Integrators build small robot welding cells, each fitted to one customer's site. They need a two-axis welding positioner that presents fabricated work to the torch. The work turns while the robot welds. Its tilt is set between jobs and must then stay put without power. The controller must find the same zero angle after every start.

The machine stands indoors among spatter and grinding dust, without floor anchors, so that a cell can be rearranged. The integrator supplies the control cabinet: an inverter with a feedback input, 3 × 230 V, 24 V and the stop circuit. His fixtures take M12 screws in two crossed rows, at radii of 75, 125, 175 and 225 mm.

The maker is a steel fabrication and machining shop. It has no budget for patterns or moulds, and a 500 mm disc is too large for its lathe.

| Need | Target or limit |
|---|---|
| Payload | 100 kg; centre 150 mm off the plate on the turning axis, or 100 mm off that axis close to the plate |
| Moments | 275 N m about the tilt axis, 100 N m about the turning axis |
| Faceplate | 500 mm |
| Tilt from level | −10° to +110° |
| Turning | endless; from a 5 mm/s seam at the plate's rim to 7 rpm |
| Motor power | 180 W |
| Plate height when level | 700 to 900 mm |
| Work radius, plate upright | 450 mm |
| Floor space | 1,400 × 700 mm |
| Machine mass | 250 kg at most |
| Welding return | 250 A continuous |
| Force asked of a hand | 80 N at most |
| Pull on a cable | 100 N, none of it reaching a terminal |
| Volume | 60 a year |
| Cost to make | €6,000 at most |

**Design reasoning**

**What the work asks of two axes**

1. **Loads.** The payload weighs 981 N. I expect the plate face 122 mm from the tilt axis, so with the plate upright the work pulls 981 × (0.122 + 0.150) = 267 N m, inside the 275 asked. Off-centre work asks 981 × 0.100 = 98 N m of the turning drive.

**Fitting a 500 mm plate into 700 mm of floor**

2. **A cradle between two uprights, under the plate.** Putting the tilt axis in the plate's face would almost halve the tilting moment. The uprights would then stand outside the plate, at least 260 mm from the middle instead of 145. With the same tilt gear, the machine would grow from 587 to about 773 mm wide, and work wider than the plate would hit the uprights. So the cradle hangs below, and the plate passes over the uprights' heads.

3. **Axis height 664 mm.** The level plate stands at 786 mm. The cradle's lowest parts sweep a radius of about 575 mm, and the cross member's nearest edge lies 588 mm from the axis. That gap is small, and it sets how low the axis can lie.

4. **Base of 90 × 90 × 3 tube.** With the plate upright, the work's centre lies 272 mm in front of the tilt axis and the runners' noses 565 mm. Sideways it is 100 mm against 240. The machine stands without anchors.

5. **Uprights of solid 20 mm plate.** Welded boxes would be lighter, but they need more cutting and welding, and their seats must be machined after they distort. A solid upright weighs under 30 kg, which the mass limit allows.

**Tilt that stays where it is left**

6. **Hand crank, not a second motor.** Tilt changes only between jobs. A motor would add a brake, an inverter and cables to the cost.

7. **Worm gearbox plus toothed sector.** A 40:1 box directly on the trunnion would have to carry 275 N m against its 90. At an assumed efficiency of 0.37 the crank would need 275 / 40 / 0.37 = 18.6 N m, or 186 N even at a 100 mm radius. A 17-tooth pinion on a 120-tooth sector, module 3, divides the load by 7.06. The box then carries 39 N m, and the handle at 50 mm radius needs 275 / 282 / 0.37 / 0.05 = 53 N. The price is 71 turns for 90°.

8. **Holding and stops.** The worm's lead angle is atan(2.5 / 30) = 4.8°, so it locks at rest while its friction exceeds 2.5 / 30 = 0.083. The handwheel slips at 4.5 N m, which gives the box 4.5 × 40 × 0.37 = 67 N m, and no more than its 90 up to an efficiency of 0.5. With the payload's 227 N m at the front stop, tabs on the sector then meet a disc on the pinion with up to (90 × 7.06 + 227) / 0.204 = 4.2 kN. Across its screw holes a tab sees about 900 MPa, so it is 450 HB wear plate, which yields at about 1,100; mild steel would yield. The 159° sector leaves −14.9° to +121.9° between stops.

**Turning slowly, with current through the spindle**

9. **Motor beside the spindle.** The geared motor is 296 mm long. In line below the spindle's foot, it would reach 474 + 296 = 770 mm under the tilt axis. With 10 mm of floor clearance the plate would stand at 902 mm, and the spindle's end would be blocked. A toothed belt, 90:22, lets the motor stand alongside.

10. **Torque chain at the plate.**

| Item | N m |
|---|---|
| Needed | 100 |
| Motor, held to 36%: 1.27 × 0.362 × 327 × 0.83 | 125; 187 for moments |
| Gearbox, 50 × 4.09 | 205 |
| Belt, 1,800 N × 0.1146 m | 206 |
| Spring brake, 0.5 × 327 | 164 |

The spur gears don't lock, hence the brake. Top speed is 2 × 1,350 / 327 = 8.2 rpm at 100 Hz. A 5 mm/s seam asks only 62 rpm of the motor, so an encoder closes the speed loop. A roller switch under the plate gives zero once a turn.

11. **Spindle.** Opposed taper rollers, 30211 above and 30210 below, sit at the ends of a 160 mm tube. With the plate upright, the payload loads the upper one with about 1.5 kN. The plate is a flat disc, since the lathe can't swing it. A separate 116 mm hub carries its pilot and is shrunk on the spindle.

12. **Welding return.** Two 150 A brushes run on a copper disc at the spindle's foot, giving a path for 300 A past the bearings. A laminate holder insulates them from the cradle.

13. **Cables.** Motor, encoder and return cables share a sleeve that lies in loose turns between the runners. The top turn lies partly on the far runner. One clip on the cradle and one on a runner grip it together with the switch lead. A 16 mm² strap bonds cradle to frame, and a second lead goes to the cabinet's earth. A P-clip on the cross member, beside the earth stud, grips this lead.

**Made without patterns or moulds**

- Base, uprights and cradle: sawn tube and laser-cut S235 plate, some bent, then welded. Castings would need patterns that 60 a year don't repay.
- Bearing seats and trunnion bosses: turned S355, bored in line after welding, because welding moves them.
- Sector: C45, laser-cut, hobbed, teeth induction-hardened. Pinion: 16MnCr5, hobbed and case-hardened.
- Spindle and hub: turned C45; bearing seats and seal lands ground.
- Faceplate: laser-cut S355, then milled.
- Seal covers: turned aluminium. Contact disc and brush bar: copper. Brush holder: milled laminate.
- Bought: both gearboxes, motor with brake and encoder, handwheel with slip hub, bearings, seals, belt, pulleys, switch, brushes, plugs, current relay.

**Getting the cradle in, and the wearing parts out**

1. Weld and paint the base. Bolt on the tilt gearbox with pinion and handwheel.
2. Weld and bore the cradle; press in trunnions and bearing cups.
3. Lower in the spindle with hub, upper seal and cone; add the lower cone and set the nut.
4. Fit pulley, bracket, geared motor and belt. Tension it with the jack screw, then add lid and brush gear.
5. Screw on sector, tabs and switch.
6. Lower the cradle through the uprights' open slots. An 8 mm jog at their foot leads the sector into mesh.
7. Add shims, centring rings and flange bearings, then faceplate and cables.

Brushes come out from below after 10 mm of wear. With the plate level, a hole in the sector gives access to the gearbox screw it covers. The upper seal needs the spindle out.

**Check against the brief**

- Payload and moments: met by calculation; tilt gear 635 N m at the box's rating, turning drive 125 N m. Holding under vibration: to be tested; if the tilt creeps, the handwheel's shaft needs a lock.
- Faceplate and fixture holes: met, 500 mm and sixteen M12.
- Tilt: met between the stops, −14.9° to +121.9°; the cables' slack over that range is to be tested.
- Turning: 8.2 rpm, met; smoothness at 5 mm/s to be tested.
- Zero angle: switch and encoder provide it; repeatability to be tested.
- Motor power: met, 180 W.
- Plate height: met, 786 mm.
- Work radius 450 mm: met against the runners, whose tops lie 574 mm below the axis. Clearance to the loose sleeve: to be tested.
- Floor space: met, about 1,190 × 587 mm over sleeve, handwheel and plate.
- Mass: about 200 kg by adding up the pieces; to be weighed.
- Welding return: 300 A by brush rating; heating to be tested.
- Hand force: 53 N by calculation; to be tested.
- Cable pull: clips take it for the sleeve, the switch lead and the earth lead to the cabinet; their grip is to be tested. Without its clip, a pull on the earth lead would reach its lug and could tear off the machine's earth. At an assumed friction of 0.4, the clip's band holds 100 N when drawn to 100 / (2π × 0.4) = 40 N; its M6 nut, at 3 N m, pulls with 3 / (0.2 × 0.006) = 2,500 N. The bond strap has no clip in the model: a pull on it would reach its lugs, so it needs one at each end.
- Spatter and dust: not shown. Seals guard the spindle bearings and a case the belt, but the sector's teeth and the brush channel are open; they need covers, or a trial in dust, before release.
- Volume: needs jigs but no patterns or moulds; the shop's output is to be tested.
- Cost: not costed, so €6,000 isn't shown; bought parts and shop hours must be priced first. Hand tilt, bought gear units and plate weldments serve it.

Trade-offs I accept: slow cranking, no tilt readout, and an encoder that can't see backlash beyond the motor. One hazard stays open: the spindle bearings aren't insulated if the return is left open. The welding current would then also overheat the 16 mm² earth leads, so a current relay for AC and DC is packed with each machine. The integrator must fit it in his cabinet, where it senses the current in the earth lead and stops the welder at 15 A; his agreement to this is still needed. The manual must forbid welding until the relay has been fitted and tried.

design.py (build123d, millimetres) builds the pieces and their assembly, and ends with product, the parts list, where each made piece names the folder of its shop programs. Its other words: bodies: what moves as one, the first standing still; joins: how the copies of a body hold; joints: a tree, each at 0 in the pose drawn; stops: copies that meet at the end of a range; couples: gears, screws, belts and cables; followers: pushed along until they touch; cables: drawn only; order: each copy with the way it comes from, and how far; show: about six seconds of the product at work; carries: the load of its use; yearly: how many are made in a year; spec: the ratings, loads, sizes and flows of such a product; turn: leaves its place by turning; drives: what moves each axis; tools: tool points with their payload; unit: two parts of one bought reducer or screw. Part 1 of 4:

FILE: design.py
"""Two-axis welding positioner: a 500 mm faceplate turned by a geared motor, on a cradle that is tilted by hand."""

import math

from build123d import *


# ---------------------------------------------------------------- axes
# X runs along the tilt axis; the runners' noses point to -Y.
AXIS_Z = 664  # tilt axis above the floor
TILT = 43
TURN = 50
PAYLOAD = 100  # kg

# ---------------------------------------------------------------- base
TUBE, TUBE_WALL, TUBE_R = 90, 3, 5  # square tube
BASE_W = 480
NOSE_Y, RUNNER_END_Y, CROSS_Y = -565, 515, 170
NOSE_FLAT, NOSE_RUN = 22, 38  # a nose stands upright, then slopes back
CAP_T, CAP_R, CAP_GAP = 3, 3, 0.2  # end cap: thickness, bend radius, root gap of its upright leg
VENT_D = 6  # lets air out of each tube during welding
NOSE_ANGLE = math.degrees(math.atan2(NOSE_RUN, TUBE - NOSE_FLAT))
RUNNER_L, RUNNER_X, CROSS_L = RUNNER_END_Y - NOSE_Y, (BASE_W - TUBE) / 2, BASE_W - 2 * TUBE

# ---------------------------------------------------------------- uprights
UPRIGHT_T, UPRIGHT_IN = 20, 145
UPRIGHT_OUT = UPRIGHT_IN + UPRIGHT_T
HEAD = 60  # half the width of the head round the bearing
FOOT_FRONT, FOOT_REAR = 148, 492
KNEE_FRONT, KNEE_REAR = (146, 270 - AXIS_Z), (452, 362 - AXIS_Z)
SLOT_W, SLOT_JOG = 46, 8  # the trunnions are lowered through it and rest in its end; the jog leads the sector into mesh
BACK_T, BACK_H = 6, 120  # plate that ties the uprights' rear edges
EARTH_X, EARTH_Z, STUD_L, STUD_FLANGE = -20, 55, 16, 1  # earth stud on the cross member's front
EARTH_CLIP_AT = (-90, 38)  # beside it, the stud of a P-clip that keeps any pull on the earth lead from its lug
BOND_AT, BOND_THREAD, BOND_Z = (120, -55), 11, -70  # a strap bonds the far upright's inner face to the housing tube's far side
LABEL_W, LABEL_H, LABEL_T, LABEL_AT = 120, 76, 0.5, (304, 334)

# ---------------------------------------------------------------- tilt gearing
MODULE, SECTOR_TEETH, PINION_TEETH, BACKLASH, ROOT_R = 3, 120, 17, 0.15, 1.3
SECTOR_ARC, SECTOR_HUB, SECTOR_T, SECTOR_GAP = 159, 55, 25, 3
SECTOR_R = MODULE * (SECTOR_TEETH + 2) / 2
SECTOR_OUT = UPRIGHT_IN - SECTOR_GAP
SECTOR_IN = SECTOR_OUT - SECTOR_T
SECTOR_BORE, SECTOR_PCD, SECTOR_DOWEL = 45, 78, 8  # pilot, screws and dowel
POCKET_RIM, POCKET_HUB, POCKET_DEPTH, POCKET_R, POCKET_FOOT_R = 26, 62, 12, 12, 1  # its inner face is hollowed between rim and hub
DOWEL_L, DOWEL_IN, DOWEL_ROOM, DOWEL_PLAY = 18, 9, 9.5, 0.1  # a dowel is pressed into one blind hole and clocks the piece with the other
FLANK_ANGLE = math.degrees(math.acos(SECTOR_HUB / SECTOR_R))  # the straight flanks are tangent to the hub
CENTRES = MODULE * (SECTOR_TEETH + PINION_TEETH) / 2
PINION_BELOW = 47  # the pinion lies behind the tilt axis, so many degrees below it
PINION_Y, PINION_Z = CENTRES * math.cos(math.radians(PINION_BELOW)), -CENTRES * math.sin(math.radians(PINION_BELOW))
PINION_W, PINION_BORE, PINION_HUB_D, PINION_HUB = 30, 20, 38, 12
PINION_X = -SECTOR_OUT - (PINION_W - SECTOR_T) / 2
STOP_D, STOP_T, STOP_PILOT = 64, 6, 3  # disc on the pinion that the tabs meet
TAB_W, TAB_T, TAB_R, TAB_FROM, TAB_TO = 34, 8, 2, 135, 207  # from and to: along the flank
TAB_SCREWS = [(6, 157), (19, 157)]  # from the sector's outer face, and along the flank
STOP_ANGLE = math.degrees(math.acos((SECTOR_HUB - STOP_D / 2) / CENTRES)) - FLANK_ANGLE
TILT_RANGE = [round(180 - PINION_BELOW - TILT - end, 1) for end in (SECTOR_ARC - STOP_ANGLE, STOP_ANGLE)]

# ---------------------------------------------------------------- flange bearing unit UCF206
UCF_SIDE, UCF_BOLTS, UCF_FLANGE, UCF_HUB_D, UCF_HUB = 108, 83, 14, 80, 31
UCF_MID, UCF_SEAT, UCF_OUTER_W, UCF_RIM, UCF_FROM, UCF_TO, UCF_GRUB = 18, 62, 19, 40, 2.1, 40.2, 35.2
# A ring lies half in the centring recess in the unit's back, half in the upright, and so fixes the tilt gears' centres
UCF_RECESS_D, UCF_RECESS = 76.2, 3.2
RING_BORE, RING_SUNK, RING_PLAY, RING_CHAMFER = 60, 3, 0.04, 0.5
SHIM_D, SHIM_T = 42, 1  # DIN 988, between trunnion and inner ring; made up from thinner rings until the cradle has no end play

# ---------------------------------------------------------------- cradle
# Heights are along the spindle from the tilt axis; the cradle's front is -Y.
HOUSING_D, HOUSING_WALL, HOUSING_TOP, HOUSING_FOOT = 160, 5, 52, -400
TUBE_FOOT, REGISTER_D, REGISTER_L = -382, 153, 8  # a bearing seat is spigoted into each bored end of the tube
WELD_PLAY = 0.2  # of a spigot that is welded in
BOSS_HOLE, BOSS_D, BOSS_ROOT, BOSS_FLANGE_D, BOSS_FLANGE_T = 60, 64, 66, 102, 14  # welded in, then faced and bored in line
TRUNNION_SEAT, TRUNNION_DEPTH, TRUNNION_TIGHT = 40, 40, 0.05  # H7/s6 in the bosses
TRUNNION_END, JOURNAL_D = 206, 30
FOOT_T, SHEET_T, SHEET_R, CASE_BOTTOM = 6, 3, 3, -468
CASE_NOSE, CASE_NOSE_W, CASE_W, CASE_WAIST, CASE_CORNER = 278, 36, 125, 84, 90  # belt case
CASE = [(CASE_NOSE_W, -CASE_NOSE), (CASE_W, -CASE_WAIST), (CASE_W, CASE_CORNER), (CASE_CORNER, CASE_W)]
WALL_TOP, WALL_FOOT = HOUSING_FOOT - FOOT_T, CASE_BOTTOM + SHEET_T
POST_D, POST_THREAD = 12, 20
POSTS = [(side * x, y) for x, y in ((72, -166), (110, -78), (95, 95)) for side in (1, -1)]
GUSSET_T, GUSSET_L, GUSSET_H, GUSSET_TOE, GUSSET_ANGLE = 10, 68, 58, 4, 38
GUSSET_RELIEF = (8, 24)  # its corner clears the welds at both ends of the lower seat's flange
PAD_W, PAD_T, PAD_TOP, PAD_GROOVE, PAD_GROOVE_DEPTH = 124, 15, -262, 40, 3  # the groove's edges sit on the tube
PAD_BACK = -math.sqrt((HOUSING_D / 2) ** 2 - (PAD_GROOVE / 2) ** 2)
PAD_SCREWS = [(x, z) for z in (-308, -360) for x in (-50, 50)]
BLOCK_W, BLOCK_T, BLOCK_FOOT, BLOCK_TOP, BLOCK_GROOVE, BLOCK_GROOVE_DEPTH = 45, 32, -30, 50, 30, 2
BLOCK_BACK = -math.sqrt((HOUSING_D / 2) ** 2 - (BLOCK_GROOVE / 2) ** 2)

# ---------------------------------------------------------------- spindle and its bearings, all
# Taper roller bearings: bore, outside, width, cone width, cup width, roller, rollers, cup angle, roller lean, apex, slant
UPPER = (55, 100, 22.75, 21, 18, 10.6, 20, 14.931, 13.149, -154.252, 170.338)  # 30211
LOWER = (50, 90, 21.75, 20, 17, 9.4, 20, 15.996, 14.12, -127.99, 143.474)  # 30210
UPPER_SEAL, LOWER_SEAL = (70, 90, 10), (45, 62, 8)  # DIN 3760 A
UPPER_CONE, LOWER_CONE = 64, -385  # where the cones' backs lie
UPPER_CUP, LOWER_CUP = UPPER_CONE - UPPER[2], LOWER_CONE + LOWER[2]
UPPER_SEAT_FOOT, UPPER_SEAT_TOP, UPPER_SHOULDER, UPPER_SEAT_D = 34, 68, 88, 116
LOWER_SEAT_FOOT, LOWER_SEAT_TOP, LOWER_SHOULDER, LOWER_SEAT_D, LOWER_SEAT_HOLE = -408, -356, 78, 106, 122
DAM_D, DAM_T = 53, 3  # each seat ends in a lip, 1 mm off the spindle, that keeps the grease in its bearing
NIPPLE_Z, NIPPLE_THREAD, GREASE_WAY = (62, -390), 8, 5  # at the rear; each feeds the room between seal and bearing
UPPER_COVER_T, LOWER_COVER_T, COVER_SPIGOT, COVER_PLAY, COVER_THREAD = 14, 8, 3.5, 0.1, 15
UPPER_PCD, LOWER_PCD = 132, 106
SPINDLE_D, SPINDLE_FOOT, PULLEY_SEAT, PULLEY_TOP = 51, -474, 40, -419
FLANGE_D, FLANGE_T, PILOT_H = 116, 16, 4
HUB_BORE, HUB_TIGHT, HEAD_D, HEAD_T, HEAD_PLAY = 56, 0.06, 62, 6, 0.5  # the hub is shrunk on against the spindle's head; it slips at 640 N m or more
NUT_D, NUT_H, NUT_PITCH = 70, 14, 1.5  # M50 x 1.5
SUPPORT_D, SUPPORT_T = 62, 3  # DIN 988 S, between nut and cone
NUT_TOP = LOWER_CONE - SUPPORT_T
RELIEF_D, RELIEF_W, TAKE_UP = 47.7, 4, 4.5  # DIN 76 relief; the nut can follow the cone by three pitches
THREAD_FOOT, RELIEF_TOP = NUT_TOP - NUT_H - 1.5, NUT_TOP + TAKE_UP
SPINDLE_KEY, KEY_PLAY = (12, 8, 28, 5), 0.2  # DIN 6885 A: width, height, length, depth in the shaft; the keyway is a little longer
SHAFT_KEY = (6, 6, 32, 3.5)  # DIN 6885 A, on the 20 mm shafts of both gearboxes
END_D, END_T = 28, 4  # washer at a shaft's end
HUB_KEYWAY = {12: 3.3, 6: 2.8, 5: 2.3}  # DIN 6885: depth in the hub, by width
FOOT_PCD, FOOT_THREAD, CENTRE_D = 18, 17, 6  # the contact disc's screws, and the centre hole between them

# ---------------------------------------------------------------- faceplate
PLATE_D, PLATE_T, PLATE_TOP, PLATE_BORE, PLATE_PCD, PLATE_DOWEL = 500, 18, 122, 80, 100, 6
PLATE_UNDER = PLATE_TOP - PLATE_T
PLATE_DOWEL_ANGLE = 30
FIXTURE_M, FIXTURE_RADII = 12, range(75, 250, 50)
GROOVE_RADII, GROOVE_DEPTH = range(75, 250, 25), 0.8
CAM_R, CAM_ANGLE = 120, 225  # the home cam's screw
HOME_R = 150  # the switch's roller runs midway between two circles of fixture holes, where no clamping bolt meets it
CAM_W, CAM_TOP, CAM_T, CAM_RAMP, CAM_FROM, CAM_TO = 45, 27, 10, 30, -10, 45  # a bar under the plate, outward from its screw
CAM_DOWEL, CAM_DOWEL_IN = 17, 7  # from the screw, and its depth in the cam

# ---------------------------------------------------------------- home switch, on the holes of EN 50041; its foot and screws from the tilt axis, other heights from its foot
SWITCH_W, SWITCH_H, SWITCH_BODY, SWITCH_FOOT, SWITCH_GRIP = 40, 42, 78, -28, 18
SWITCH_SCREWS = [(x, z) for z in (-19, 41) for x in (-15, 15)]
SWITCH_COVER, SEAM = 7, 0.6  # a cover's joint shows as a seam
SWITCH_HEAD, SWITCH_BUSH, PLUNGER_D, ROLLER_D, ROLLER_W = 100, 105, 12, 14, 6
PLUNGER_AT = HOME_R + BLOCK_BACK - BLOCK_T  # its head is offset to the front
PLUNGER_TRAVEL, PLUNGER_PRESSED = 6, 4  # it switches at 2
PLUNGER_RANGE = [PLUNGER_PRESSED - PLUNGER_TRAVEL, PLUNGER_PRESSED]

# ---------------------------------------------------------------- belt drive, HTD 8M
BELT_PITCH, BELT_W, BELT_TEETH, LARGE_TEETH, SMALL_TEETH = 8, 30, 120, 90, 22
BELT_BACK, BELT_LAND, BELT_TOOTH = 1.55, 0.69, [(0.96, 3.17), (1.77, 2.61), (2.37, 1.56), (2.9, 0)]
BELT_CENTRES, BELT_Z, PULLEY_W, DRIVE_HOLE, DRIVE_HOLE_SLOT = 240.3, -436, 34, 66, 4
LARGE_R, SMALL_R = (n * BELT_PITCH / (2 * math.pi) for n in (LARGE_TEETH, SMALL_TEETH))
BELT_ANGLE = math.asin((LARGE_R - SMALL_R) / BELT_CENTRES)
BUSH_D, BUSH_L, BUSH_TAPER, BUSH_SCREW = 70, 31.8, 4, (11, 22)  # taper bush 2012: it clamps the large pulley to the spindle

# ---------------------------------------------------------------- geared motor, from its output shaft at the gearbox's base
DRIVE_Z, DRIVE_H, DRIVE_NEAR, DRIVE_FAR, DRIVE_FRONT, DRIVE_REAR, DRIVE_FOOT_X = -360, 62, -64, 104, -56, 50, 122
DRIVE_SCREWS = [(y, z) for z in (0, 48) for y in (-50, 34)]  # in its foot
DRIVE_FOOT_T, DRIVE_BOSS_D, BRAKE_D, BRAKE_L, ENCODER_D, ENCODER_L = 18, 56, 56, 25, 40, 18
DRIVE_COVER_T, MOTOR_LUGS, MOTOR_LUG_T = 6, 76, 6  # the motor's flange is screwed to the cover at four lugs
MOTOR_AT, MOTOR_R, RIB_R, COWL_R, COWL_FOOT, COWL_TOP = (58, -14), 48, 55, 60, 180, 252
SHIELD_Z, ROTOR_D, PACK = 182, 50, (100, 148)
STAGES, STAGE_SHIFT = [(0.7, 11, 44), (0.8, 12, 50), (1.25, 10, 48)], 0.45  # from the motor: module, pinion, wheel
STAGE_Z, SLOW_ANGLE = [(40.5, 47), (30, 39), (10, 28)], 30  # each wheel's faces, and where the slow layshaft stands
STAGE_CENTRES, STAGE_RATIOS = [m * (a + b) / 2 for m, a, b in STAGES], [b / a for _, a, b in STAGES]
GLANDS = [(-80, 144), (-80, 119)]  # on the terminal box's near side
MOTOR_RPM, MOTOR_NM, EFFICIENCY, TOP_HZ = 1350, 1.27, 0.83, 100
TURN_RATIO = math.prod(STAGE_RATIOS) * LARGE_TEETH / SMALL_TEETH  # 327: 4.1 rpm at 50 Hz, 8.2 at the top; a seam of 5 mm/s at the rim asks 62 rpm of the motor
# The belt bears 206 N m at the plate. So the inverter holds the motor to 36% of its torque, which it gives without its fan, and to 54% for moments.
# The brake, 0.5 N m, holds 164 N m there and slips at 197 at most.
TORQUE_LIMIT, OVERLOAD = 0.362, 1.5
TURN_NM = EFFICIENCY * TORQUE_LIMIT * MOTOR_NM * TURN_RATIO

# ---------------------------------------------------------------- drive bracket
BRACKET_T, BRACKET_R, BRACKET_TOP, BRACKET_FOOT, BRACKET_FRONT = 8, 10, -268, -388, -328
BRACKET_BACK = PAD_BACK - PAD_T
BRACKET_SLOT, BRACKET_SLACK = 10, 1  # travel that tensions the belt, and the slots' shift toward the spindle
WEB_T, WEB_START, WEB_TIP = 10, -44, (68, -186)
# A jack screw on the gearbox's boss tensions the belt, and takes its pull of up to 2 kN off the bracket
JACK_W, JACK_H, JACK_T, JACK_AXIS, JACK_Y, JACK_L = 30, 30, 12, 17, -198, 40

# ---------------------------------------------------------------- welding return
DISC_D, DISC_T, DISC_RECESS = 100, 8, 1.5
DISC_FOOT = SPINDLE_FOOT + DISC_RECESS - DISC_T
BRUSH_D, BRUSH_L, BRUSH_X, BRUSH_PLAY = 32, 36, 33, 0.2
# Disc and brushes run under the belt case, in a channel of the holder that is open at both ends: heat and dust leave, and 26 mm of laminate lie between brush and lid
HOLDER_L, HOLDER_W, HOLDER_H, HOLDER_POCKET, CHANNEL_W, CHANNEL_H = 152, 88, 70, 30, 110, 20
HOLDER_FOOT = CASE_BOTTOM - HOLDER_H
HOLDER_SCREWS = [(x, y) for x in (-66, 66) for y in (-34, 34)]
BAR_W, BAR_T, BAR_SCREW_X, BAR_THREAD = 34, 8, 64, 15
RETURN_D, CLIP_T, CLIP_WALL, CLIP_REACH = 18, 1.6, 2, 8.5  # a P-clip's screw stands so far from its cable
TONGUE_W, TONGUE_L, CLIP_AT = 54, 82, (-RETURN_D / 2 - CLIP_REACH, -72)  # the bar's tongue carries the cable's clip
TERMINAL_FLATS, TERMINAL_T, BRAID_D, BRAID_AT = 22, 8, 7, 8
LID_HOLE, CLINCH_HOLE = 46, 8.7
SPRING_D, SPRING_WIRE, SPRING_COILS, SPRING_FREE = 31, 2, 5, 50  # 33 N on a new brush, 21 N after 10 mm of wear
SPRING_L = DISC_FOOT - BRUSH_L - HOLDER_FOOT
RETURN_LUG, EARTH_LUG = (10.5, 25, 4, 18, 48, 24), (6.4, 12, 2, 7.5, 24, 11)  # hole, palm, its thickness, tube, reach, barrel

# ---------------------------------------------------------------- harness
# One P-clip on the cradle and one on the near runner grip sleeve and switch lead, so that no pull reaches a gland
SLEEVE_D, SWITCH_LEAD_D, HARNESS_D, EARTH_D = 30, 9, 35, 7
HARNESS_AT, RUNNER_CLIP_AT = (20, -400, -296), (-385, 46)  # the cradle's clip, by its axis; the runner's, by its stud
HARNESS_H, HARNESS_TOE, HARNESS_PAD, HARNESS_THREAD = 44, 12, 6, 11  # its bracket is screwed to a pad on the gearbox's front
HARNESS_SCREWS = [(54, 34), (72, 34)]  # as the geared motor is measured

# ---------------------------------------------------------------- tilt gearbox, from its output shaft at the flange's face
BOX_FLANGE_D, BOX_FLANGE_T, BOX_PILOT, BOX_PCD = 160, 12, 110, 130
BOX_MID, BOX_HALF, BOX_FRONT, BOX_REAR, BOX_TOP, BOX_BOTTOM = -82, 55, -67, 78, 62, -104
WORM_MODULE, WHEEL_TEETH, WORM_D, WORM_L = 2.5, 34, 30, 44
INPUT_STAGE = (2, 34, 40)  # module, input gear, gear on the worm
WORM_Z = -(WORM_MODULE * WHEEL_TEETH + WORM_D) / 2
INPUT_Z = WORM_Z + INPUT_STAGE[0] * (INPUT_STAGE[1] + INPUT_STAGE[2]) / 2
INPUT_GEAR_Y, INPUT_NOSE, INPUT_D = 100, 194, 16
HANDWHEEL_D, HANDWHEEL_RIM, HANDWHEEL_DISH, SPOKE_ANGLE = 180, 19, 62, 94
HANDLE_R = 50
# The wheel drives through a slip hub set to 4.5 N m. The rated load asks 2.6 at most, and the gearbox gets no more than its 90 N m
SLIP_D, SLIP_L, SLIP_BUSH, SLIP_GRIP = 45, 33, 35, (16, 22)

# ---------------------------------------------------------------- screws
CLEAR = {5: 5.5, 6: 6.6, 8: 9, 10: 11}  # ISO 273 medium
COUNTERBORE = {5: (10, 5.5), 6: (11, 6.5), 8: (15, 9), 10: (18, 11)}
HEADS = {4: (7, 3), 5: (8.5, 4), 6: (10, 5), 8: (13, 6), 10: (16, 8)}  # ISO 4762: head, key
LEAD_IN = 0.8  # chamfer at the mouth of a milled bore
QUENCH_R = 0.5  # inside corners of hardened pieces
NUTS = {6: (10, 5.2), 8: (13, 6.8), 10: (16, 8.4)}  # ISO 4032: flats, height
SPRING_WASHERS = {6: (11.8, 1.6), 10: (18.1, 2.2)}  # DIN 127 B: outside, thickness
WASHER_T = 1.6  # ISO 7089, M6 and M8
UP = (Align.CENTER, Align.CENTER, Align.MIN)
DOWN = (Align.CENTER, Align.CENTER, Align.MAX)
FLIP = Rot(180, 0, 0)
CUT = Mode.SUBTRACT


def polar(radius, angle):
    return radius * math.cos(math.radians(angle)), radius * math.sin(math.radians(angle))


def circle_of(diameter, count, start=0):
    return [polar(diameter / 2, start + 360 * k / count) for k in range(count)]


def angle_to(start, end):
    """The angle of the line from start to end."""
    return math.degrees(math.atan2(end[1] - start[1], end[0] - start[0]))


def section(points):
    """Half a section through a round piece: (diameter, height) corners."""
    with BuildSketch(Plane.XZ) as half:
        Polygon(*[(d / 2, z) for d, z in points], align=None)
    return half.sketch


def gear_face(module, teeth, shift=0.0, backlash=BACKLASH, start=0.0, root_radius=0.0):
    """Involute teeth of 20 degrees; the first is centred on the angle start."""
    pressure = math.radians(20)
    pitch = module * teeth / 2
    base, tip, root = pitch * math.cos(pressure), pitch + module * (1 + shift), pitch - module * (1.25 - shift)
    low = max(base, root)

    def flank(radius, tooth, side):
        roll = math.acos(min(base / radius, 1))
        half = (module * (math.pi / 2 + 2 * shift * math.tan(pressure)) - backlash) / (2 * pitch) + math.tan(pressure) - pressure - math.tan(roll) + roll
        return polar(radius, start + 360 * tooth / teeth + side * math.degrees(half))

    edges = []
    for k in range(teeth):
        rise, fall = ([flank(r, k, side) for r in (low, 0.55 * low + 0.45 * tip, tip)] for side in (-1, 1))
        edges += [Edge.make_three_point_arc(*rise), Edge.make_three_point_arc(rise[2], polar(tip, start + 360 * k / teeth), fall[2]),
                  Edge.make_three_point_arc(*fall[::-1])]
        gap = [fall[0], flank(root, k, 1), flank(root, k + 1, -1), flank(low, k + 1, -1)] if root < base else [fall[0], flank(low, k + 1, -1)]
        edges += [Edge.make_line(a, b) for a, b in zip(gap, gap[1:])]
    face = Face(Wire(edges))
    return face.fillet_2d(root_radius, [corner for corner in face.vertices() if abs(math.hypot(corner.X, corner.Y) - root) < 0.01]) if root_radius else face


def keyed_bore(bore, key, corner=0.2):
    with BuildSketch() as hole:
        Circle(bore / 2)
        RectangleRounded(bore / 2 + HUB_KEYWAY[key], key, corner, align=(Align.MIN, Align.CENTER))
    return hole.sketch


def bent_strip(path, thickness, radius):
    """The section of a bent sheet whose outside follows path, turning left at each corner."""
    ways = [(Vector(b) - Vector(a)).normalized() for a, b in zip(path, path[1:])]
    normals = [Vector(-way.Y, way.X) for way in ways]
    inner = [Vector(p) + (a + b) * (thickness / (1 + a.dot(b))) for p, a, b in zip(path, normals[:1] + normals, normals + normals[-1:])]
    with BuildSketch() as strip:
        with BuildLine():
            FilletPolyline(*path, radius=radius + thickness)
            FilletPolyline(*inner, radius=radius)
            Line(path[0], inner[0])
            Line(path[-1], inner[-1])
        make_face()
    return strip.sketch


# ================================================================ base and uprights
NOSE_SLOPE = math.tan(math.radians(NOSE_ANGLE))
NOSE_MITRE = CAP_T / math.cos(math.radians(NOSE_ANGLE)) + (TUBE / 2 - NOSE_FLAT) * NOSE_SLOPE  # from the nose to where the mitre crosses the tube's axis
NOSE_TIP = CAP_T + CAP_GAP


def base_tube(length, noses):
    """Square tube along X about its axis; each nose (-1, 1) is cut back for a cap, its tip at -Z."""
    with BuildPart() as tube:
        with BuildSketch(Plane.YZ):
            RectangleRounded(TUBE, TUBE, TUBE_R)
            RectangleRounded(TUBE - 2 * TUBE_WALL, TUBE - 2 * TUBE_WALL, TUBE_R - TUBE_WALL, mode=CUT)
        extrude(amount=length / 2, both=True)
        for end in noses:
            split(bisect_by=Plane((end * (length / 2 - NOSE_MITRE), 0, 0), z_dir=(-end, 0, -NOSE_SLOPE)))
            split(bisect_by=Plane((end * (length / 2 - NOSE_TIP), 0, 0), z_dir=(-end, 0, 0)))
    return tube.part


def make_runner():
    with BuildPart() as runner:
        add(base_tube(RUNNER_L, [1]))
        with Locations((RUNNER_L / 2 - TUBE, 0, -TUBE / 2)):
            Cylinder(VENT_D / 2, 3 * TUBE_WALL, mode=CUT)
    return runner.part


def make_rear_beam():  # it lies on its side, so that its noses slope in plan
    with BuildPart() as beam:
        add(base_tube(BASE_W, [-1, 1]))
        with Locations(Location((0, TUBE / 2, 0), (90, 0, 0))):
            Cylinder(VENT_D / 2, 3 * TUBE_WALL, mode=CUT)
    return beam.part


def make_cross_member():
    with BuildPart() as member:
        add(base_tube(CROSS_L, []))
        with Locations((0, 0, -TUBE / 2)):
            Cylinder(VENT_D / 2, 3 * TUBE_WALL, mode=CUT)
    return member.part


CAP_PATH = [(0, 0), (0, NOSE_FLAT), (-NOSE_RUN, TUBE)]


def make_nose_cap():
    with BuildPart() as cap:
        extrude(bent_strip(CAP_PATH, CAP_T, CAP_R), amount=TUBE / 2, both=True)
        fillet(cap.edges().filter_by(lambda e: abs(e.length - CAP_T) < 0.01 and abs(e.center().Y - TUBE / 2) > TUBE / 2 - CAP_T), TUBE_R)
    return cap.part


SLOT_KNEE = polar(SLOT_JOG, 180 - PINION_BELOW)


def upright_outline():
    """About the tilt axis; +X of the sketch is the machine's rear."""
    foot = TUBE - AXIS_Z
    with BuildSketch() as outline:
        Polygon((FOOT_FRONT, foot), (FOOT_REAR, foot), KNEE_REAR, (HEAD, HEAD), (-HEAD, HEAD), (-HEAD, 4 - HEAD), KNEE_FRONT, align=None)
        with BuildLine() as slot:
            Polyline((0, 0), SLOT_KNEE, (SLOT_KNEE[0], 2 * HEAD))
        for leg in slot.edges():
            SlotCenterPoint(leg @ 0.5, leg @ 1, SLOT_W, mode=CUT)
    return outline.sketch


UCF_HOLES = circle_of(UCF_BOLTS * math.sqrt(2), 4, 45)
BOX_HOLES = circle_of(BOX_PCD, 4, 45)


def upright_plate(outer_face):
    with BuildPart() as upright:
        extrude(upright_outline(), amount=UPRIGHT_T)
        with Locations(*UCF_HOLES):
            Cylinder(10 / 2, UPRIGHT_T, align=UP, mode=CUT)  # M10
        with Locations(outer_face):  # seat of the centring ring
            Cylinder(UCF_RECESS_D / 2, RING_SUNK, align=DOWN, mode=CUT)
            Cone(UCF_RECESS_D / 2, UCF_RECESS_D / 2 + RING_CHAMFER, RING_CHAMFER, align=DOWN, mode=CUT)
    return upright.part


def make_far_upright():
    with BuildPart() as upright:
        add(upright_plate(Pos(0, 0, UPRIGHT_T)))
        with Locations(BOND_AT):
            Cylinder(6 / 2, BOND_THREAD + 4, align=UP, mode=CUT)  # M6
    return upright.part


def make_near_upright():
    with BuildPart() as upright:
        add(upright_plate(FLIP))
        with Locations((PINION_Y, PINION_Z, UPRIGHT_T)):  # seat and screws of the gearbox's flange
            Hole(BOX_PILOT / 2)
            with Locations(*BOX_HOLES):
                CounterBoreHole(CLEAR[8] / 2, COUNTERBORE[8][0] / 2, COUNTERBORE[8][1])
        with Locations((PINION_Y, PINION_Z)):
            Cone(BOX_PILOT / 2 + LEAD_IN, BOX_PILOT / 2, LEAD_IN, align=UP, mode=CUT)
    return upright.part


RING_D = UCF_RECESS_D - RING_PLAY
RING = [(RING_D - 2 * RING_CHAMFER, -RING_SUNK), (RING_D, RING_CHAMFER - RING_SUNK), (RING_D, RING_SUNK - RING_CHAMFER), (RING_D - 2 * RING_CHAMFER, RING_SUNK)]


def make_centring_ring():
    with BuildPart() as ring:
        revolve(section([(RING_BORE, -RING_SUNK), *RING, (RING_BORE, RING_SUNK)]), axis=Axis.Z)
    return ring.part


def make_back_plate():
    with BuildPart() as plate:
        Box(2 * UPRIGHT_IN, BACK_H, BACK_T, align=(Align.CENTER, Align.MIN, Align.MIN))
    return plate.part


def make_rating_plate():
    with BuildPart() as plate:
        with BuildSketch():
            RectangleRounded(LABEL_W, LABEL_H, 2)
        extrude(amount=LABEL_T)
    return plate.part


# ================================================================ cradle weldment
TUBE_ENDS = [[(REGISTER_D + 2 * LEAD_IN, end), (REGISTER_D, end + inward * LEAD_IN), (REGISTER_D, end + inward * (REGISTER_L + 1))]
             for end, inward in ((HOUSING_TOP, -1), (TUBE_FOOT, 1))]


def make_housing_tube():
    with BuildPart() as tube:
        with BuildSketch(Plane.XY.offset(TUBE_FOOT)):
            Circle(HOUSING_D / 2)
            Circle(HOUSING_D / 2 - HOUSING_WALL, mode=CUT)
        extrude(amount=HOUSING_TOP - TUBE_FOOT)
        for end in TUBE_ENDS:
            revolve(section([(0, end[0][1]), *end, (0, end[-1][1])]), axis=Axis.Z, mode=CUT)
        Cylinder(BOSS_HOLE / 2, 2 * HOUSING_D, rotation=(0, 90, 0), mode=CUT)
    return tube.part


# Each seat's section runs from the end that lies in the tube.
SPIGOT_D, LOWER_SPIGOT = REGISTER_D - WELD_PLAY, LOWER_SEAT_HOLE - 2 * WELD_PLAY
UPPER_HOLES, LOWER_HOLES = circle_of(UPPER_PCD, 4, 45), circle_of(LOWER_PCD, 4, 45)
UPPER_BORE, LOWER_BORE = UPPER[1] - 0.04, LOWER[1] - 0.04  # N7 for the cups
NIPPLES = [Plane((0, HOUSING_D / 2, z), x_dir=(0, 0, lean), z_dir=(0, 1, 0)).location for z, lean in zip(NIPPLE_Z, (-1, 1))]


def seat_section(body, root, tube_end, bore, cup, shoulder, face):
    """Outside, as far as the flange, and inside of a bearing seat."""
    out = math.copysign(1, face - root)
    spigot = tube_end - out * REGISTER_L
    return ([(body - 2, root), (body, root + out), (body, spigot), (SPIGOT_D - 2, spigot), (SPIGOT_D, spigot + out), (SPIGOT_D, tube_end), (HOUSING_D, tube_end)],
            [(bore + 2 * LEAD_IN, face), (bore, face - out * LEAD_IN), (bore, cup), (shoulder, cup), (shoulder, root + out * DAM_T), (DAM_D, root + out * DAM_T),
             (DAM_D, root)])


UPPER_SEAT_OUT, UPPER_SEAT_IN = seat_section(UPPER_SEAT_D, UPPER_SEAT_FOOT, HOUSING_TOP, UPPER_BORE, UPPER_CUP, UPPER_SHOULDER, UPPER_SEAT_TOP)
LOWER_SEAT_OUT, LOWER_SEAT_IN = seat_section(LOWER_SEAT_D, LOWER_SEAT_TOP, TUBE_FOOT, LOWER_BORE, LOWER_CUP, LOWER_SHOULDER, LOWER_SEAT_FOOT)
UPPER_SEAT_END = [(HOUSING_D, UPPER_SEAT_TOP - 0.5), (HOUSING_D - 1, UPPER_SEAT_TOP)]
LOWER_SEAT_END = [(HOUSING_D, HOUSING_FOOT), (LOWER_SPIGOT, HOUSING_FOOT), (LOWER_SPIGOT, LOWER_SEAT_FOOT + 1), (LOWER_SPIGOT - 2, LOWER_SEAT_FOOT)]


def bearing_seat(outline, cover_holes, nipple):
    with BuildPart() as seat:
        revolve(section(outline), axis=Axis.Z)
        with Locations(*cover_holes):
            Cylinder(6 / 2, COVER_THREAD + 4, align=DOWN, mode=CUT)  # M6
        with Locations(nipple):
            Cylinder(6 / 2, NIPPLE_THREAD, align=DOWN, mode=CUT)  # M6
            Cylinder(GREASE_WAY / 2, HOUSING_D / 2, align=DOWN, mode=CUT)
    return seat.part


def make_upper_seat():
    return bearing_seat(UPPER_SEAT_OUT + UPPER_SEAT_END + UPPER_SEAT_IN, [Pos(x, y, UPPER_SEAT_TOP) for x, y in UPPER_HOLES], NIPPLES[0])


def make_lower_seat():
    return bearing_seat(LOWER_SEAT_OUT + LOWER_SEAT_END + LOWER_SEAT_IN, [Pos(x, y, LOWER_SEAT_FOOT) * FLIP for x, y in LOWER_HOLES], NIPPLES[1])


# Bosses and trunnions: z is the distance from the spindle's axis. A boss's shoulder stands on the tube's crown.
BOSS_SPIGOT, BOSS_FLANGE = BOSS_HOLE - 2 * WELD_PLAY, SECTOR_IN - BOSS_FLANGE_T
BOSS_FOOT = [(BOSS_SPIGOT - 2, BOSS_ROOT), (BOSS_SPIGOT, BOSS_ROOT + 1), (BOSS_SPIGOT, HOUSING_D / 2), (BOSS_D, HOUSING_D / 2)]
FAR_BOSS = [*BOSS_FOOT, (BOSS_D, SECTOR_IN)]
NEAR_BOSS = [*BOSS_FOOT, (BOSS_D, BOSS_FLANGE), (BOSS_FLANGE_D, BOSS_FLANGE), (BOSS_FLANGE_D, SECTOR_IN)]
BOSS_IN = [(TRUNNION_SEAT + 2 * LEAD_IN, SECTOR_IN), (TRUNNION_SEAT, SECTOR_IN - LEAD_IN), (TRUNNION_SEAT, BOSS_ROOT)]
SECTOR_HOLES, SECTOR_DOWEL_AT = circle_of(SECTOR_PCD, 4, 45), (SECTOR_PCD / 2, 0)
# A trunnion's neck pilots the sector, rests in the upright's slot until the bearing is on, and ends as the bearing's shoulder.
NECK_D, NECK_END, TRUNNION_ROOT = SECTOR_BORE - 0.04, UPRIGHT_OUT + UCF_FROM - SHIM_T, SECTOR_IN - TRUNNION_DEPTH
TRUNNION_IN = [(TRUNNION_SEAT - 1.5, TRUNNION_ROOT), (TRUNNION_SEAT + TRUNNION_TIGHT, TRUNNION_ROOT + 3), (TRUNNION_SEAT + TRUNNION_TIGHT, SECTOR_IN),
               (NECK_D, SECTOR_IN)]
TRUNNION_OUT = [(NECK_D, NECK_END - 1), (NECK_D - 2, NECK_END), (JOURNAL_D - 0.02, NECK_END), (JOURNAL_D - 0.02, TRUNNION_END - 1),
                (JOURNAL_D - 2, TRUNNION_END)]  # g6 for the UCF206


def make_far_boss():
    with BuildPart() as boss:
        revolve(section(FAR_BOSS + BOSS_IN), axis=Axis.Z)
    return boss.part


def make_near_boss():  # its flange carries the sector
    with BuildPart() as boss:
        revolve(section(NEAR_BOSS + BOSS_IN), axis=Axis.Z)
        with BuildSketch(Plane.XY.offset(BOSS_FLANGE)):
            with Locations(*SECTOR_HOLES):
                Circle(10 / 2)  # M10
        extrude(amount=BOSS_FLANGE_T, mode=CUT)
        with Locations((*SECTOR_DOWEL_AT, SECTOR_IN)):
            Cylinder(SECTOR_DOWEL / 2, DOWEL_IN, align=DOWN, mode=CUT)
    return boss.part


def make_trunnion():
    with BuildPart() as trunnion:
        revolve(section([(0, TRUNNION_ROOT), *TRUNNION_IN, *TRUNNION_OUT, (0, TRUNNION_END)]), axis=Axis.Z)
    return trunnion.part


def case_outline():
    with BuildSketch() as outline:
        Polygon(*CASE, *[(-x, y) for x, y in CASE[::-1]], align=None)
        fillet(outline.vertices(), SHEET_R + SHEET_T)
    return outline.sketch


def make_foot_plate():
    with BuildPart() as plate:
        with BuildSketch():
            add(case_outline())
            Circle(LOWER_SEAT_HOLE / 2, mode=CUT)
            with Locations((0, DRIVE_HOLE_SLOT / 2 - BELT_CENTRES)):
                SlotCenterToCenter(DRIVE_HOLE_SLOT, DRIVE_HOLE, rotation=90, mode=CUT)  # the small pulley passes here
        extrude(amount=FOOT_T)
    return plate.part


SEAMS = [(0, CASE_W), tuple(a + (b - a) / 8 for a, b in zip(*CASE[:2]))]  # where the two walls are butt-welded
NEAR_WALL = [SEAMS[0], *[(-x, y) for x, y in CASE[::-1]], CASE[0], SEAMS[1]]
FAR_WALL = [SEAMS[1], *CASE[1:], SEAMS[0]]


def make_near_wall():
    with BuildPart() as wall:
        extrude(bent_strip(NEAR_WALL, SHEET_T, SHEET_R), amount=WALL_TOP - WALL_FOOT, dir=(0, 0, 1))
    return wall.part


def make_far_wall():
    with BuildPart() as wall:
        extrude(bent_strip(FAR_WALL, SHEET_T, SHEET_R), amount=WALL_TOP - WALL_FOOT, dir=(0, 0, 1))
    return wall.part


POST_L = WALL_TOP - WALL_FOOT
POST = [(POST_D - 1, 0), (POST_D, 0.5), (POST_D, POST_L)]


def make_lid_post():
    with BuildPart() as post:
        revolve(section([(0, 0), *POST, (0, POST_L)]), axis=Axis.Z)
        Cylinder(6 / 2, POST_THREAD + 4, align=UP, mode=CUT)  # M6
    return post.part


def make_gusset():
    with BuildPart() as gusset:
        with BuildSketch():
            Polygon((GUSSET_RELIEF[0], 0), (GUSSET_L, 0), (GUSSET_L, GUSSET_TOE), (GUSSET_TOE, GUSSET_H), (0, GUSSET_H), (0, GUSSET_RELIEF[1]), align=None)
        extrude(amount=GUSSET_T)
    return gusset.part


def make_jack_block():
    with BuildPart() as block:
        Box(JACK_W, JACK_H, JACK_T, align=(Align.CENTER, Align.MIN, Align.MIN))
        with Locations((0, JACK_AXIS)):
            Cylinder(8 / 2, JACK_T, align=UP, mode=CUT)  # M8
    return block.part


def saddle(width, length, thickness, groove, depth, holes, thread, thread_depth):
    """A pad whose grooved back sits on the housing tube; its face is at z = thickness."""
    with BuildPart() as pad:
        Box(width, length, thickness, align=(Align.CENTER, Align.MIN, Align.MIN))
        Box(groove, length, depth, align=(Align.CENTER, Align.MIN, Align.MIN), mode=CUT)
        with Locations(*[(x, y, thickness) for x, y in holes]):
            Cylinder(thread / 2, thread_depth, align=DOWN, mode=CUT)
    return pad.part


PAD_HOLES = [(x, z - HOUSING_FOOT) for x, z in PAD_SCREWS]
BLOCK_HOLES, BLOCK_THREAD = [(x, z - BLOCK_FOOT) for x, z in SWITCH_SCREWS], 10


def make_drive_pad():
    return saddle(PAD_W, PAD_TOP - HOUSING_FOOT, PAD_T, PAD_GROOVE, PAD_GROOVE_DEPTH, PAD_HOLES, 8, PAD_T)


def make_switch_block():
    return saddle(BLOCK_W, BLOCK_TOP - BLOCK_FOOT, BLOCK_T, BLOCK_GROOVE, BLOCK_GROOVE_DEPTH, BLOCK_HOLES, 5, BLOCK_THREAD + 3)


# ================================================================ tilt gearing
def sector_outline():
    """The blank: teeth from +X round to SECTOR_ARC."""
    first, last = polar(SECTOR_R, 0), polar(SECTOR_R, SECTOR_ARC)
    near, far = polar(SECTOR_HUB, -FLANK_ANGLE), polar(SECTOR_HUB, SECTOR_ARC + FLANK_ANGLE)
    with BuildSketch() as outline:
        with BuildLine():
            ThreePointArc(first, polar(SECTOR_R, SECTOR_ARC / 2), last)
            Line(last, far)
            ThreePointArc(far, polar(SECTOR_HUB, 180 + SECTOR_ARC / 2), near)
            Line(near, first)
        make_face()
    return outline.sketch


FLANK_NORMALS = [-FLANK_ANGLE, SECTOR_ARC + FLANK_ANGLE]


def sector_pocket(inset=0):
    with BuildSketch() as pocket:
        Circle(SECTOR_R - POCKET_RIM - inset)
        Circle(POCKET_HUB + inset, mode=CUT)
        with Locations(*[Rot(0, 0, normal) * Pos(SECTOR_HUB - POCKET_RIM - inset, 0) for normal in FLANK_NORMALS]):
            Rectangle(2 * SECTOR_R, 2 * SECTOR_R, align=(Align.MIN, Align.CENTER), mode=CUT)
        fillet(pocket.vertices(), max(POCKET_R - inset, 2))
    return pocket.sketch


def flank(end):
    """A frame on the sector's rear (0) or front (1) flank: z out of it, y toward the teeth, origin at the outer face."""
    normal = FLANK_NORMALS[end]
    return Plane((*polar(SECTOR_HUB, normal), SECTOR_T), x_dir=(0, 0, 1 if end else -1), z_dir=(*polar(1, normal), 0)).location


TAB_THREAD = 14
CLAMP_HOLES = [polar(165, 40), polar(165, 100), polar(50, 90)]  # the blank is screwed down through them
# With the plate level, key and screw pass here to the one gearbox screw that the sector covers
ACCESS_D, ACCESS_AT = 14, (Rot(0, 0, SECTOR_ARC - 180) * Pos(PINION_Y + BOX_HOLES[1][0], -PINION_Z - BOX_HOLES[1][1])).position
TAB_HOLES = [[flank(end) * Pos(-x if end else x, y) for x, y in TAB_SCREWS] for end in (0, 1)]


def make_sector():
    with BuildPart() as sector:
        with BuildSketch():
            add(gear_face(MODULE, SECTOR_TEETH, root_radius=ROOT_R))
            add(sector_outline(), mode=Mode.INTERSECT)
        extrude(amount=SECTOR_T)
        extrude(sector_pocket(), amount=POCKET_DEPTH, dir=(0, 0, 1), mode=CUT)
        fillet(sector.edges().filter_by_position(Axis.Z, POCKET_DEPTH, POCKET_DEPTH), POCKET_FOOT_R)
        with Locations((0, 0, SECTOR_T)):
            Hole(SECTOR_BORE / 2)
            with Locations(*CLAMP_HOLES):
                Hole(CLEAR[6] / 2)
            with Locations(ACCESS_AT):
                Hole(ACCESS_D / 2)
            with Locations(*SECTOR_HOLES):
                CounterBoreHole(CLEAR[10] / 2, COUNTERBORE[10][0] / 2, COUNTERBORE[10][1])
        with Locations(SECTOR_DOWEL_AT):
            Cylinder((SECTOR_DOWEL + DOWEL_PLAY) / 2, DOWEL_ROOM, align=UP, mode=CUT)
        for d, floor in ((COUNTERBORE[10][0], 0), (SECTOR_DOWEL + DOWEL_PLAY, -1)):
            rims = sector.edges().filter_by(GeomType.CIRCLE).filter_by(lambda edge: abs(edge.radius - d / 2) < 0.01)
            fillet(rims.group_by(Axis.Z)[floor], QUENCH_R)
        Cone(SECTOR_BORE / 2 + LEAD_IN, SECTOR_BORE / 2, LEAD_IN, align=UP, mode=CUT)
        with Locations(*TAB_HOLES[0], *TAB_HOLES[1]):
            Cylinder(6 / 2, TAB_THREAD + 4, align=DOWN, mode=CUT)  # M6
    return sector.part


def make_stop_tab():
    with BuildPart() as tab:
        with BuildSketch():
            with Locations((TAB_W / 2, (TAB_FROM + TAB_TO) / 2)):
                RectangleRounded(TAB_W, TAB_TO - TAB_FROM, TAB_R)
            with Locations(*TAB_SCREWS):
                Circle(CLEAR[6] / 2, mode=CUT)
        extrude(amount=TAB_T)
    return tab.part


PINION_D = MODULE * (PINION_TEETH + 2)
PINION_OUT = [(PINION_HUB_D - 1, -PINION_HUB), (PINION_HUB_D, 0.5 - PINION_HUB), (PINION_HUB_D, -1), (PINION_HUB_D + 2, 0),
              (PINION_D - 2, 0), (PINION_D, 1), (PINION_D, PINION_W - 1), (PINION_D - 2, PINION_W)]
PINION_IN = [(PINION_BORE + 1, PINION_W), (PINION_BORE, PINION_W - 0.5), (PINION_BORE, 0.5 - PINION_HUB), (PINION_BORE + 1, -PINION_HUB)]


def make_pinion():
    with BuildPart() as pinion:
        revolve(section(PINION_OUT + PINION_IN), axis=Axis.Z)
        extrude(gear_face(MODULE, PINION_TEETH, start=180, root_radius=ROOT_R), amount=PINION_W, both=True, mode=Mode.INTERSECT)
        extrude(keyed_bore(PINION_BORE, SHAFT_KEY[0], QUENCH_R), amount=PINION_W, both=True, mode=CUT)
    return pinion.part


END_WASHER = [(END_D, 0), (END_D, END_T - 0.5), (END_D - 1, END_T)]


def make_end_washer():  # holds the handwheel and the small pulley on their shafts
    with BuildPart() as washer:
        revolve(section([(CLEAR[6], 0), *END_WASHER, (CLEAR[6], END_T)]), axis=Axis.Z)
    return washer.part


STOP_DISC = [(PINION_BORE - 1.1, -STOP_PILOT), (PINION_BORE - 0.1, 0.5 - STOP_PILOT), (PINION_BORE - 0.1, 0), (STOP_D, 0), (STOP_D, STOP_T - 0.5),
             (STOP_D - 1, STOP_T)]


def make_stop_disc():  # it also holds the pinion on its shaft
    with BuildPart() as disc:
        revolve(section([(CLEAR[6], -STOP_PILOT), *STOP_DISC, (CLEAR[6], STOP_T)]), axis=Axis.Z)
    return disc.part


# ================================================================ spindle, covers and faceplate
FLANGE_FOOT, SPINDLE_TOP, PLATE_PILOT = PLATE_UNDER - FLANGE_T, PLATE_UNDER + PILOT_H, PLATE_BORE - 0.05
# h6 for the taper bush; j5 for the lower cone, which the nut pushes and a tap on the spindle's foot backs off; m5 for the upper cone
PULLEY_JOURNAL, LOWER_JOURNAL, UPPER_JOURNAL, HUB_SEAT = PULLEY_SEAT, LOWER[0] + 0.01, UPPER[0] + 0.02, HUB_BORE + HUB_TIGHT
LOWER_JOURNAL_TOP, UPPER_JOURNAL_FOOT, HEAD_FOOT = LOWER_CONE + 24, UPPER_CONE - 23, SPINDLE_TOP - HEAD_T
SPINDLE = [(PULLEY_JOURNAL - 2, SPINDLE_FOOT), (PULLEY_JOURNAL, SPINDLE_FOOT + 1), (PULLEY_JOURNAL, PULLEY_TOP),
           (LOWER_SEAL[0] - 1.5, PULLEY_TOP), (LOWER_SEAL[0], PULLEY_TOP + 2), (LOWER_SEAL[0], THREAD_FOOT),
           (LOWER[0] - 2.4, THREAD_FOOT), (LOWER[0], THREAD_FOOT + 1.2), (LOWER[0], RELIEF_TOP - RELIEF_W),
           (LOWER_JOURNAL, RELIEF_TOP), (LOWER_JOURNAL, LOWER_JOURNAL_TOP), (SPINDLE_D, LOWER_JOURNAL_TOP + 1.5), (SPINDLE_D, UPPER_JOURNAL_FOOT - 3),
           (UPPER_JOURNAL, UPPER_JOURNAL_FOOT), (UPPER_JOURNAL, UPPER_CONE + 0.5), (HUB_SEAT, UPPER_CONE + 2.5), (HUB_SEAT, HEAD_FOOT),
           (HEAD_D, HEAD_FOOT), (HEAD_D, SPINDLE_TOP - 0.5), (HEAD_D - 1, SPINDLE_TOP)]
SPINDLE_KEY_Z, FOOT_HOLES = PULLEY_TOP - BUSH_L / 2, circle_of(FOOT_PCD, 3, 60)
HUB_NECK = [(UPPER_SEAL[0] - 3, UPPER_CONE), (UPPER_SEAL[0], UPPER_CONE + 4), (UPPER_SEAL[0], FLANGE_FOOT), (FLANGE_D - 1, FLANGE_FOOT), (FLANGE_D, FLANGE_FOOT + 0.5)]
HUB_FACE = [(FLANGE_D, PLATE_UNDER - 0.5), (FLANGE_D - 1, PLATE_UNDER), (PLATE_PILOT, PLATE_UNDER), (PLATE_PILOT, SPINDLE_TOP - 1), (PLATE_PILOT - 2, SPINDLE_TOP)]
HUB_IN = [(HEAD_D + HEAD_PLAY, SPINDLE_TOP), (HEAD_D + HEAD_PLAY, HEAD_FOOT), (HUB_BORE + 2 * LEAD_IN, HEAD_FOOT), (HUB_BORE, HEAD_FOOT - LEAD_IN),
          (HUB_BORE, UPPER_CONE)]
PLATE_HOLES, PLATE_DOWEL_AT = circle_of(PLATE_PCD, 6), polar(PLATE_PCD / 2, PLATE_DOWEL_ANGLE)

def make_spindle():
    with BuildPart() as spindle:
        revolve(section([(0, SPINDLE_FOOT), *SPINDLE, (0, SPINDLE_TOP)]), axis=Axis.Z)
        with Locations((0, 0, RELIEF_TOP - RELIEF_W)):
            add(make_washer(RELIEF_D, HEAD_D, RELIEF_W), mode=CUT)
        with Locations((0, 0, SPINDLE_FOOT)):
            Cone(CENTRE_D / 2, 0, CENTRE_D / 2 / math.tan(math.radians(30)), align=UP, mode=CUT)
            with Locations(*FOOT_HOLES):
                Cylinder(6 / 2, FOOT_THREAD + 4, align=UP, mode=CUT)  # M6
        with BuildSketch(Plane.YZ.offset(PULLEY_SEAT / 2 - SPINDLE_KEY[3])):
            with Locations((0, SPINDLE_KEY_Z)):
                SlotOverall(SPINDLE_KEY[2] + KEY_PLAY, SPINDLE_KEY[0], rotation=90)
        extrude(amount=SPINDLE_KEY[1], mode=CUT)
    return spindle.part


def make_spindle_hub():  # it stands on the upper cone, and carries seal and faceplate
    with BuildPart() as hub:
        revolve(section(HUB_NECK + HUB_FACE + HUB_IN), axis=Axis.Z)
        with BuildSketch(Plane.XY.offset(FLANGE_FOOT)):
            with Locations(*PLATE_HOLES):
                Circle(6 / 2)  # M6
        extrude(amount=FLANGE_T, mode=CUT)
        with Locations((*PLATE_DOWEL_AT, PLATE_UNDER)):
            Cylinder(PLATE_DOWEL / 2, DOWEL_IN, align=DOWN, mode=CUT)
    return hub.part


def cover_section(outside, seat, seal, thickness):
    """Outside and inside of a seal cover, from its spigot below z = 0 to its outer face."""
    spigot, lip = seat - COVER_PLAY, seal[1] - 8
    return ([(spigot - 1, -COVER_SPIGOT), (spigot, 0.5 - COVER_SPIGOT), (spigot, 0), (outside, 0), (outside, thickness - 1), (outside - 2, thickness)],
            [(seal[1] + 1, thickness), (seal[1], thickness - 1), (seal[1], thickness - seal[2] - 0.5), (lip, thickness - seal[2] - 0.5), (lip, -COVER_SPIGOT)])


UPPER_COVER = cover_section(HOUSING_D, UPPER[1], UPPER_SEAL, UPPER_COVER_T)
LOWER_COVER = cover_section(LOWER_SEAT_HOLE, LOWER[1], LOWER_SEAL, LOWER_COVER_T)


def make_upper_cover():
    with BuildPart() as cover:
        revolve(section(UPPER_COVER[0] + UPPER_COVER[1]), axis=Axis.Z)
        with Locations(*[(x, y, UPPER_COVER_T) for x, y in UPPER_HOLES]):
            CounterBoreHole(CLEAR[6] / 2, COUNTERBORE[6][0] / 2, COUNTERBORE[6][1])
    return cover.part


def make_lower_cover():
    with BuildPart() as cover:
        revolve(section(LOWER_COVER[0] + LOWER_COVER[1]), axis=Axis.Z)
        with Locations(*[(x, y, LOWER_COVER_T) for x, y in LOWER_HOLES]):
            Hole(CLEAR[6] / 2)
    return cover.part


FIXTURE_HOLES = [hole for radius in FIXTURE_RADII for hole in circle_of(2 * radius, 4)]
CAM_AT = polar(CAM_R, CAM_ANGLE)
PLATE_DOWELS = [(PLATE_DOWEL_AT, DOWEL_IN), (polar(CAM_R + CAM_DOWEL, CAM_ANGLE), CAM_DOWEL_IN)]  # place, and depth in hub or cam


def make_faceplate():
    with BuildPart() as plate:
        Cylinder(PLATE_D / 2, PLATE_T, align=UP)
        Cylinder(PLATE_BORE / 2, PLATE_T, align=UP, mode=CUT)
        chamfer(plate.edges().filter_by(GeomType.CIRCLE), LEAD_IN)
        with BuildSketch(Plane.XZ):  # centring grooves
            for radius in GROOVE_RADII:
                Polygon((radius - GROOVE_DEPTH, PLATE_T), (radius, PLATE_T - GROOVE_DEPTH), (radius + GROOVE_DEPTH, PLATE_T), align=None)
        revolve(axis=Axis.Z, mode=CUT)
        with Locations((0, 0, PLATE_T)):
            with Locations(*FIXTURE_HOLES):
                Hole(FIXTURE_M / 2)  # M12
            with Locations(*PLATE_HOLES, CAM_AT):
                CounterBoreHole(CLEAR[6] / 2, COUNTERBORE[6][0] / 2, COUNTERBORE[6][1])
        for place, sunk in PLATE_DOWELS:
            with Locations(place):
                Cylinder((PLATE_DOWEL + DOWEL_PLAY) / 2, DOWEL_ROOM + DOWEL_IN - sunk, align=UP, mode=CUT)
    return plate.part


CAM_DROP = (CAM_W - CAM_TOP) / 2 * math.tan(math.radians(CAM_RAMP))


def make_home_cam():  # its back lies on z = 0
    half = [(CAM_W / 2, 0), (CAM_W / 2, CAM_T - CAM_DROP), (CAM_TOP / 2, CAM_T)]
    with BuildPart() as cam:
        with BuildSketch(Plane.YZ.offset(CAM_FROM)):
            Polygon(*half, *[(-y, z) for y, z in half[::-1]], align=None)
        extrude(amount=CAM_TO - CAM_FROM)
        Cylinder(6 / 2, CAM_T, align=UP, mode=CUT)  # M6
        with Locations((CAM_DOWEL, 0)):
            Cylinder(PLATE_DOWEL / 2, CAM_DOWEL_IN, align=UP, mode=CUT)
    return cam.part


# ================================================================ drive bracket, harness bracket and belt lid
BRACKET_PATH = [(BRACKET_T + DRIVE_FOOT_X, BRACKET_FRONT), (BRACKET_T + DRIVE_FOOT_X, BRACKET_BACK), (-PAD_W / 2, BRACKET_BACK)]
BRACKET_SLOTS = [(y - BELT_CENTRES, z + DRIVE_Z) for y, z in DRIVE_SCREWS]


def make_drive_bracket():
    with BuildPart() as bracket:
        with BuildSketch(Plane.XY.offset(BRACKET_FOOT)):
            add(bent_strip(BRACKET_PATH, BRACKET_T, BRACKET_R))
        extrude(amount=BRACKET_TOP - BRACKET_FOOT, dir=(0, 0, 1))
        with BuildSketch(Plane.XZ.offset(-BRACKET_BACK)):
            with Locations(*PAD_SCREWS):
                Circle(CLEAR[8] / 2)
        extrude(amount=BRACKET_T, mode=CUT)
        with BuildSketch(Plane.YZ.offset(DRIVE_FOOT_X)):
            with Locations(*[(y + BRACKET_SLACK, z) for y, z in BRACKET_SLOTS]):
                SlotCenterToCenter(BRACKET_SLOT, CLEAR[8])
        extrude(amount=BRACKET_T, mode=CUT)
    return bracket.part


def make_bracket_web():
    corner = BRACKET_PATH[1]
    with BuildPart() as web:
        with BuildSketch() as outline:
            Polygon((WEB_START, BRACKET_BACK), (WEB_START, BRACKET_BACK - BRACKET_T), WEB_TIP, (corner[0], WEB_TIP[1]), corner, align=None)
            fillet(outline.vertices().sort_by_distance(corner)[0], BRACKET_R + BRACKET_T)
        extrude(amount=WEB_T)
    return web.part


HARNESS_BACK, HARNESS_SIDE = DRIVE_FRONT - HARNESS_PAD - BELT_CENTRES, HARNESS_AT[0] + HARNESS_D / 2 + CLIP_WALL
HARNESS_PATH = [(HARNESS_SCREWS[-1][0] + 8, HARNESS_BACK), (HARNESS_SIDE, HARNESS_BACK), (HARNESS_SIDE, HARNESS_AT[1] - HARNESS_TOE)]
HARNESS_HOLES = [(x, HARNESS_BACK, z + DRIVE_Z) for x, z in HARNESS_SCREWS]
HARNESS_NUT = (HARNESS_SIDE, HARNESS_AT[1], HARNESS_AT[2] - HARNESS_D / 2 - CLIP_REACH)


def make_harness_bracket():  # it lies behind the sleeve
    with BuildPart() as bracket:
        with BuildSketch(Plane.XY.offset(HARNESS_AT[2] - HARNESS_H)):
            add(bent_strip(HARNESS_PATH, SHEET_T, SHEET_R))
        extrude(amount=HARNESS_H, dir=(0, 0, 1))
        with Locations(*[Location(hole, (90, 0, 0)) for hole in HARNESS_HOLES]):
            Cylinder(CLEAR[6] / 2, SHEET_T, align=UP, mode=CUT)
        with Locations(Location(HARNESS_NUT, (0, 90, 0))):
            Cylinder(CLINCH_HOLE / 2, SHEET_T, align=UP, mode=CUT)
    return bracket.part


def make_belt_lid():
    with BuildPart() as lid:
        with BuildSketch():
            add(case_outline())
            Circle(LID_HOLE / 2, mode=CUT)  # the spindle passes clear of it
            with Locations(*POSTS):
                Circle(CLEAR[6] / 2, mode=CUT)
            with Locations(*HOLDER_SCREWS):
                Circle(CLINCH_HOLE / 2, mode=CUT)
        extrude(amount=SHEET_T)
    return lid.part


# ================================================================ welding return
CONTACT_OUT = [(DISC_D, 0), (DISC_D, DISC_T - 0.5), (DISC_D - 1, DISC_T)]
CONTACT_IN = [(PULLEY_SEAT + 1.1, DISC_T), (PULLEY_SEAT + 0.1, DISC_T - 0.5), (PULLEY_SEAT + 0.1, DISC_T - DISC_RECESS), (0, DISC_T - DISC_RECESS), (0, 0)]
BRUSHES, BAR_SCREWS = [(-BRUSH_X, 0), (BRUSH_X, 0)], [(-BAR_SCREW_X, 0), (BAR_SCREW_X, 0)]


def make_contact_disc():  # it seats on the spindle's end
    with BuildPart() as disc:
        revolve(section(CONTACT_OUT + CONTACT_IN), axis=Axis.Z)
        with Locations(*FOOT_HOLES):
            Cylinder(CLEAR[6] / 2, DISC_T, align=UP, mode=CUT)
    return disc.part
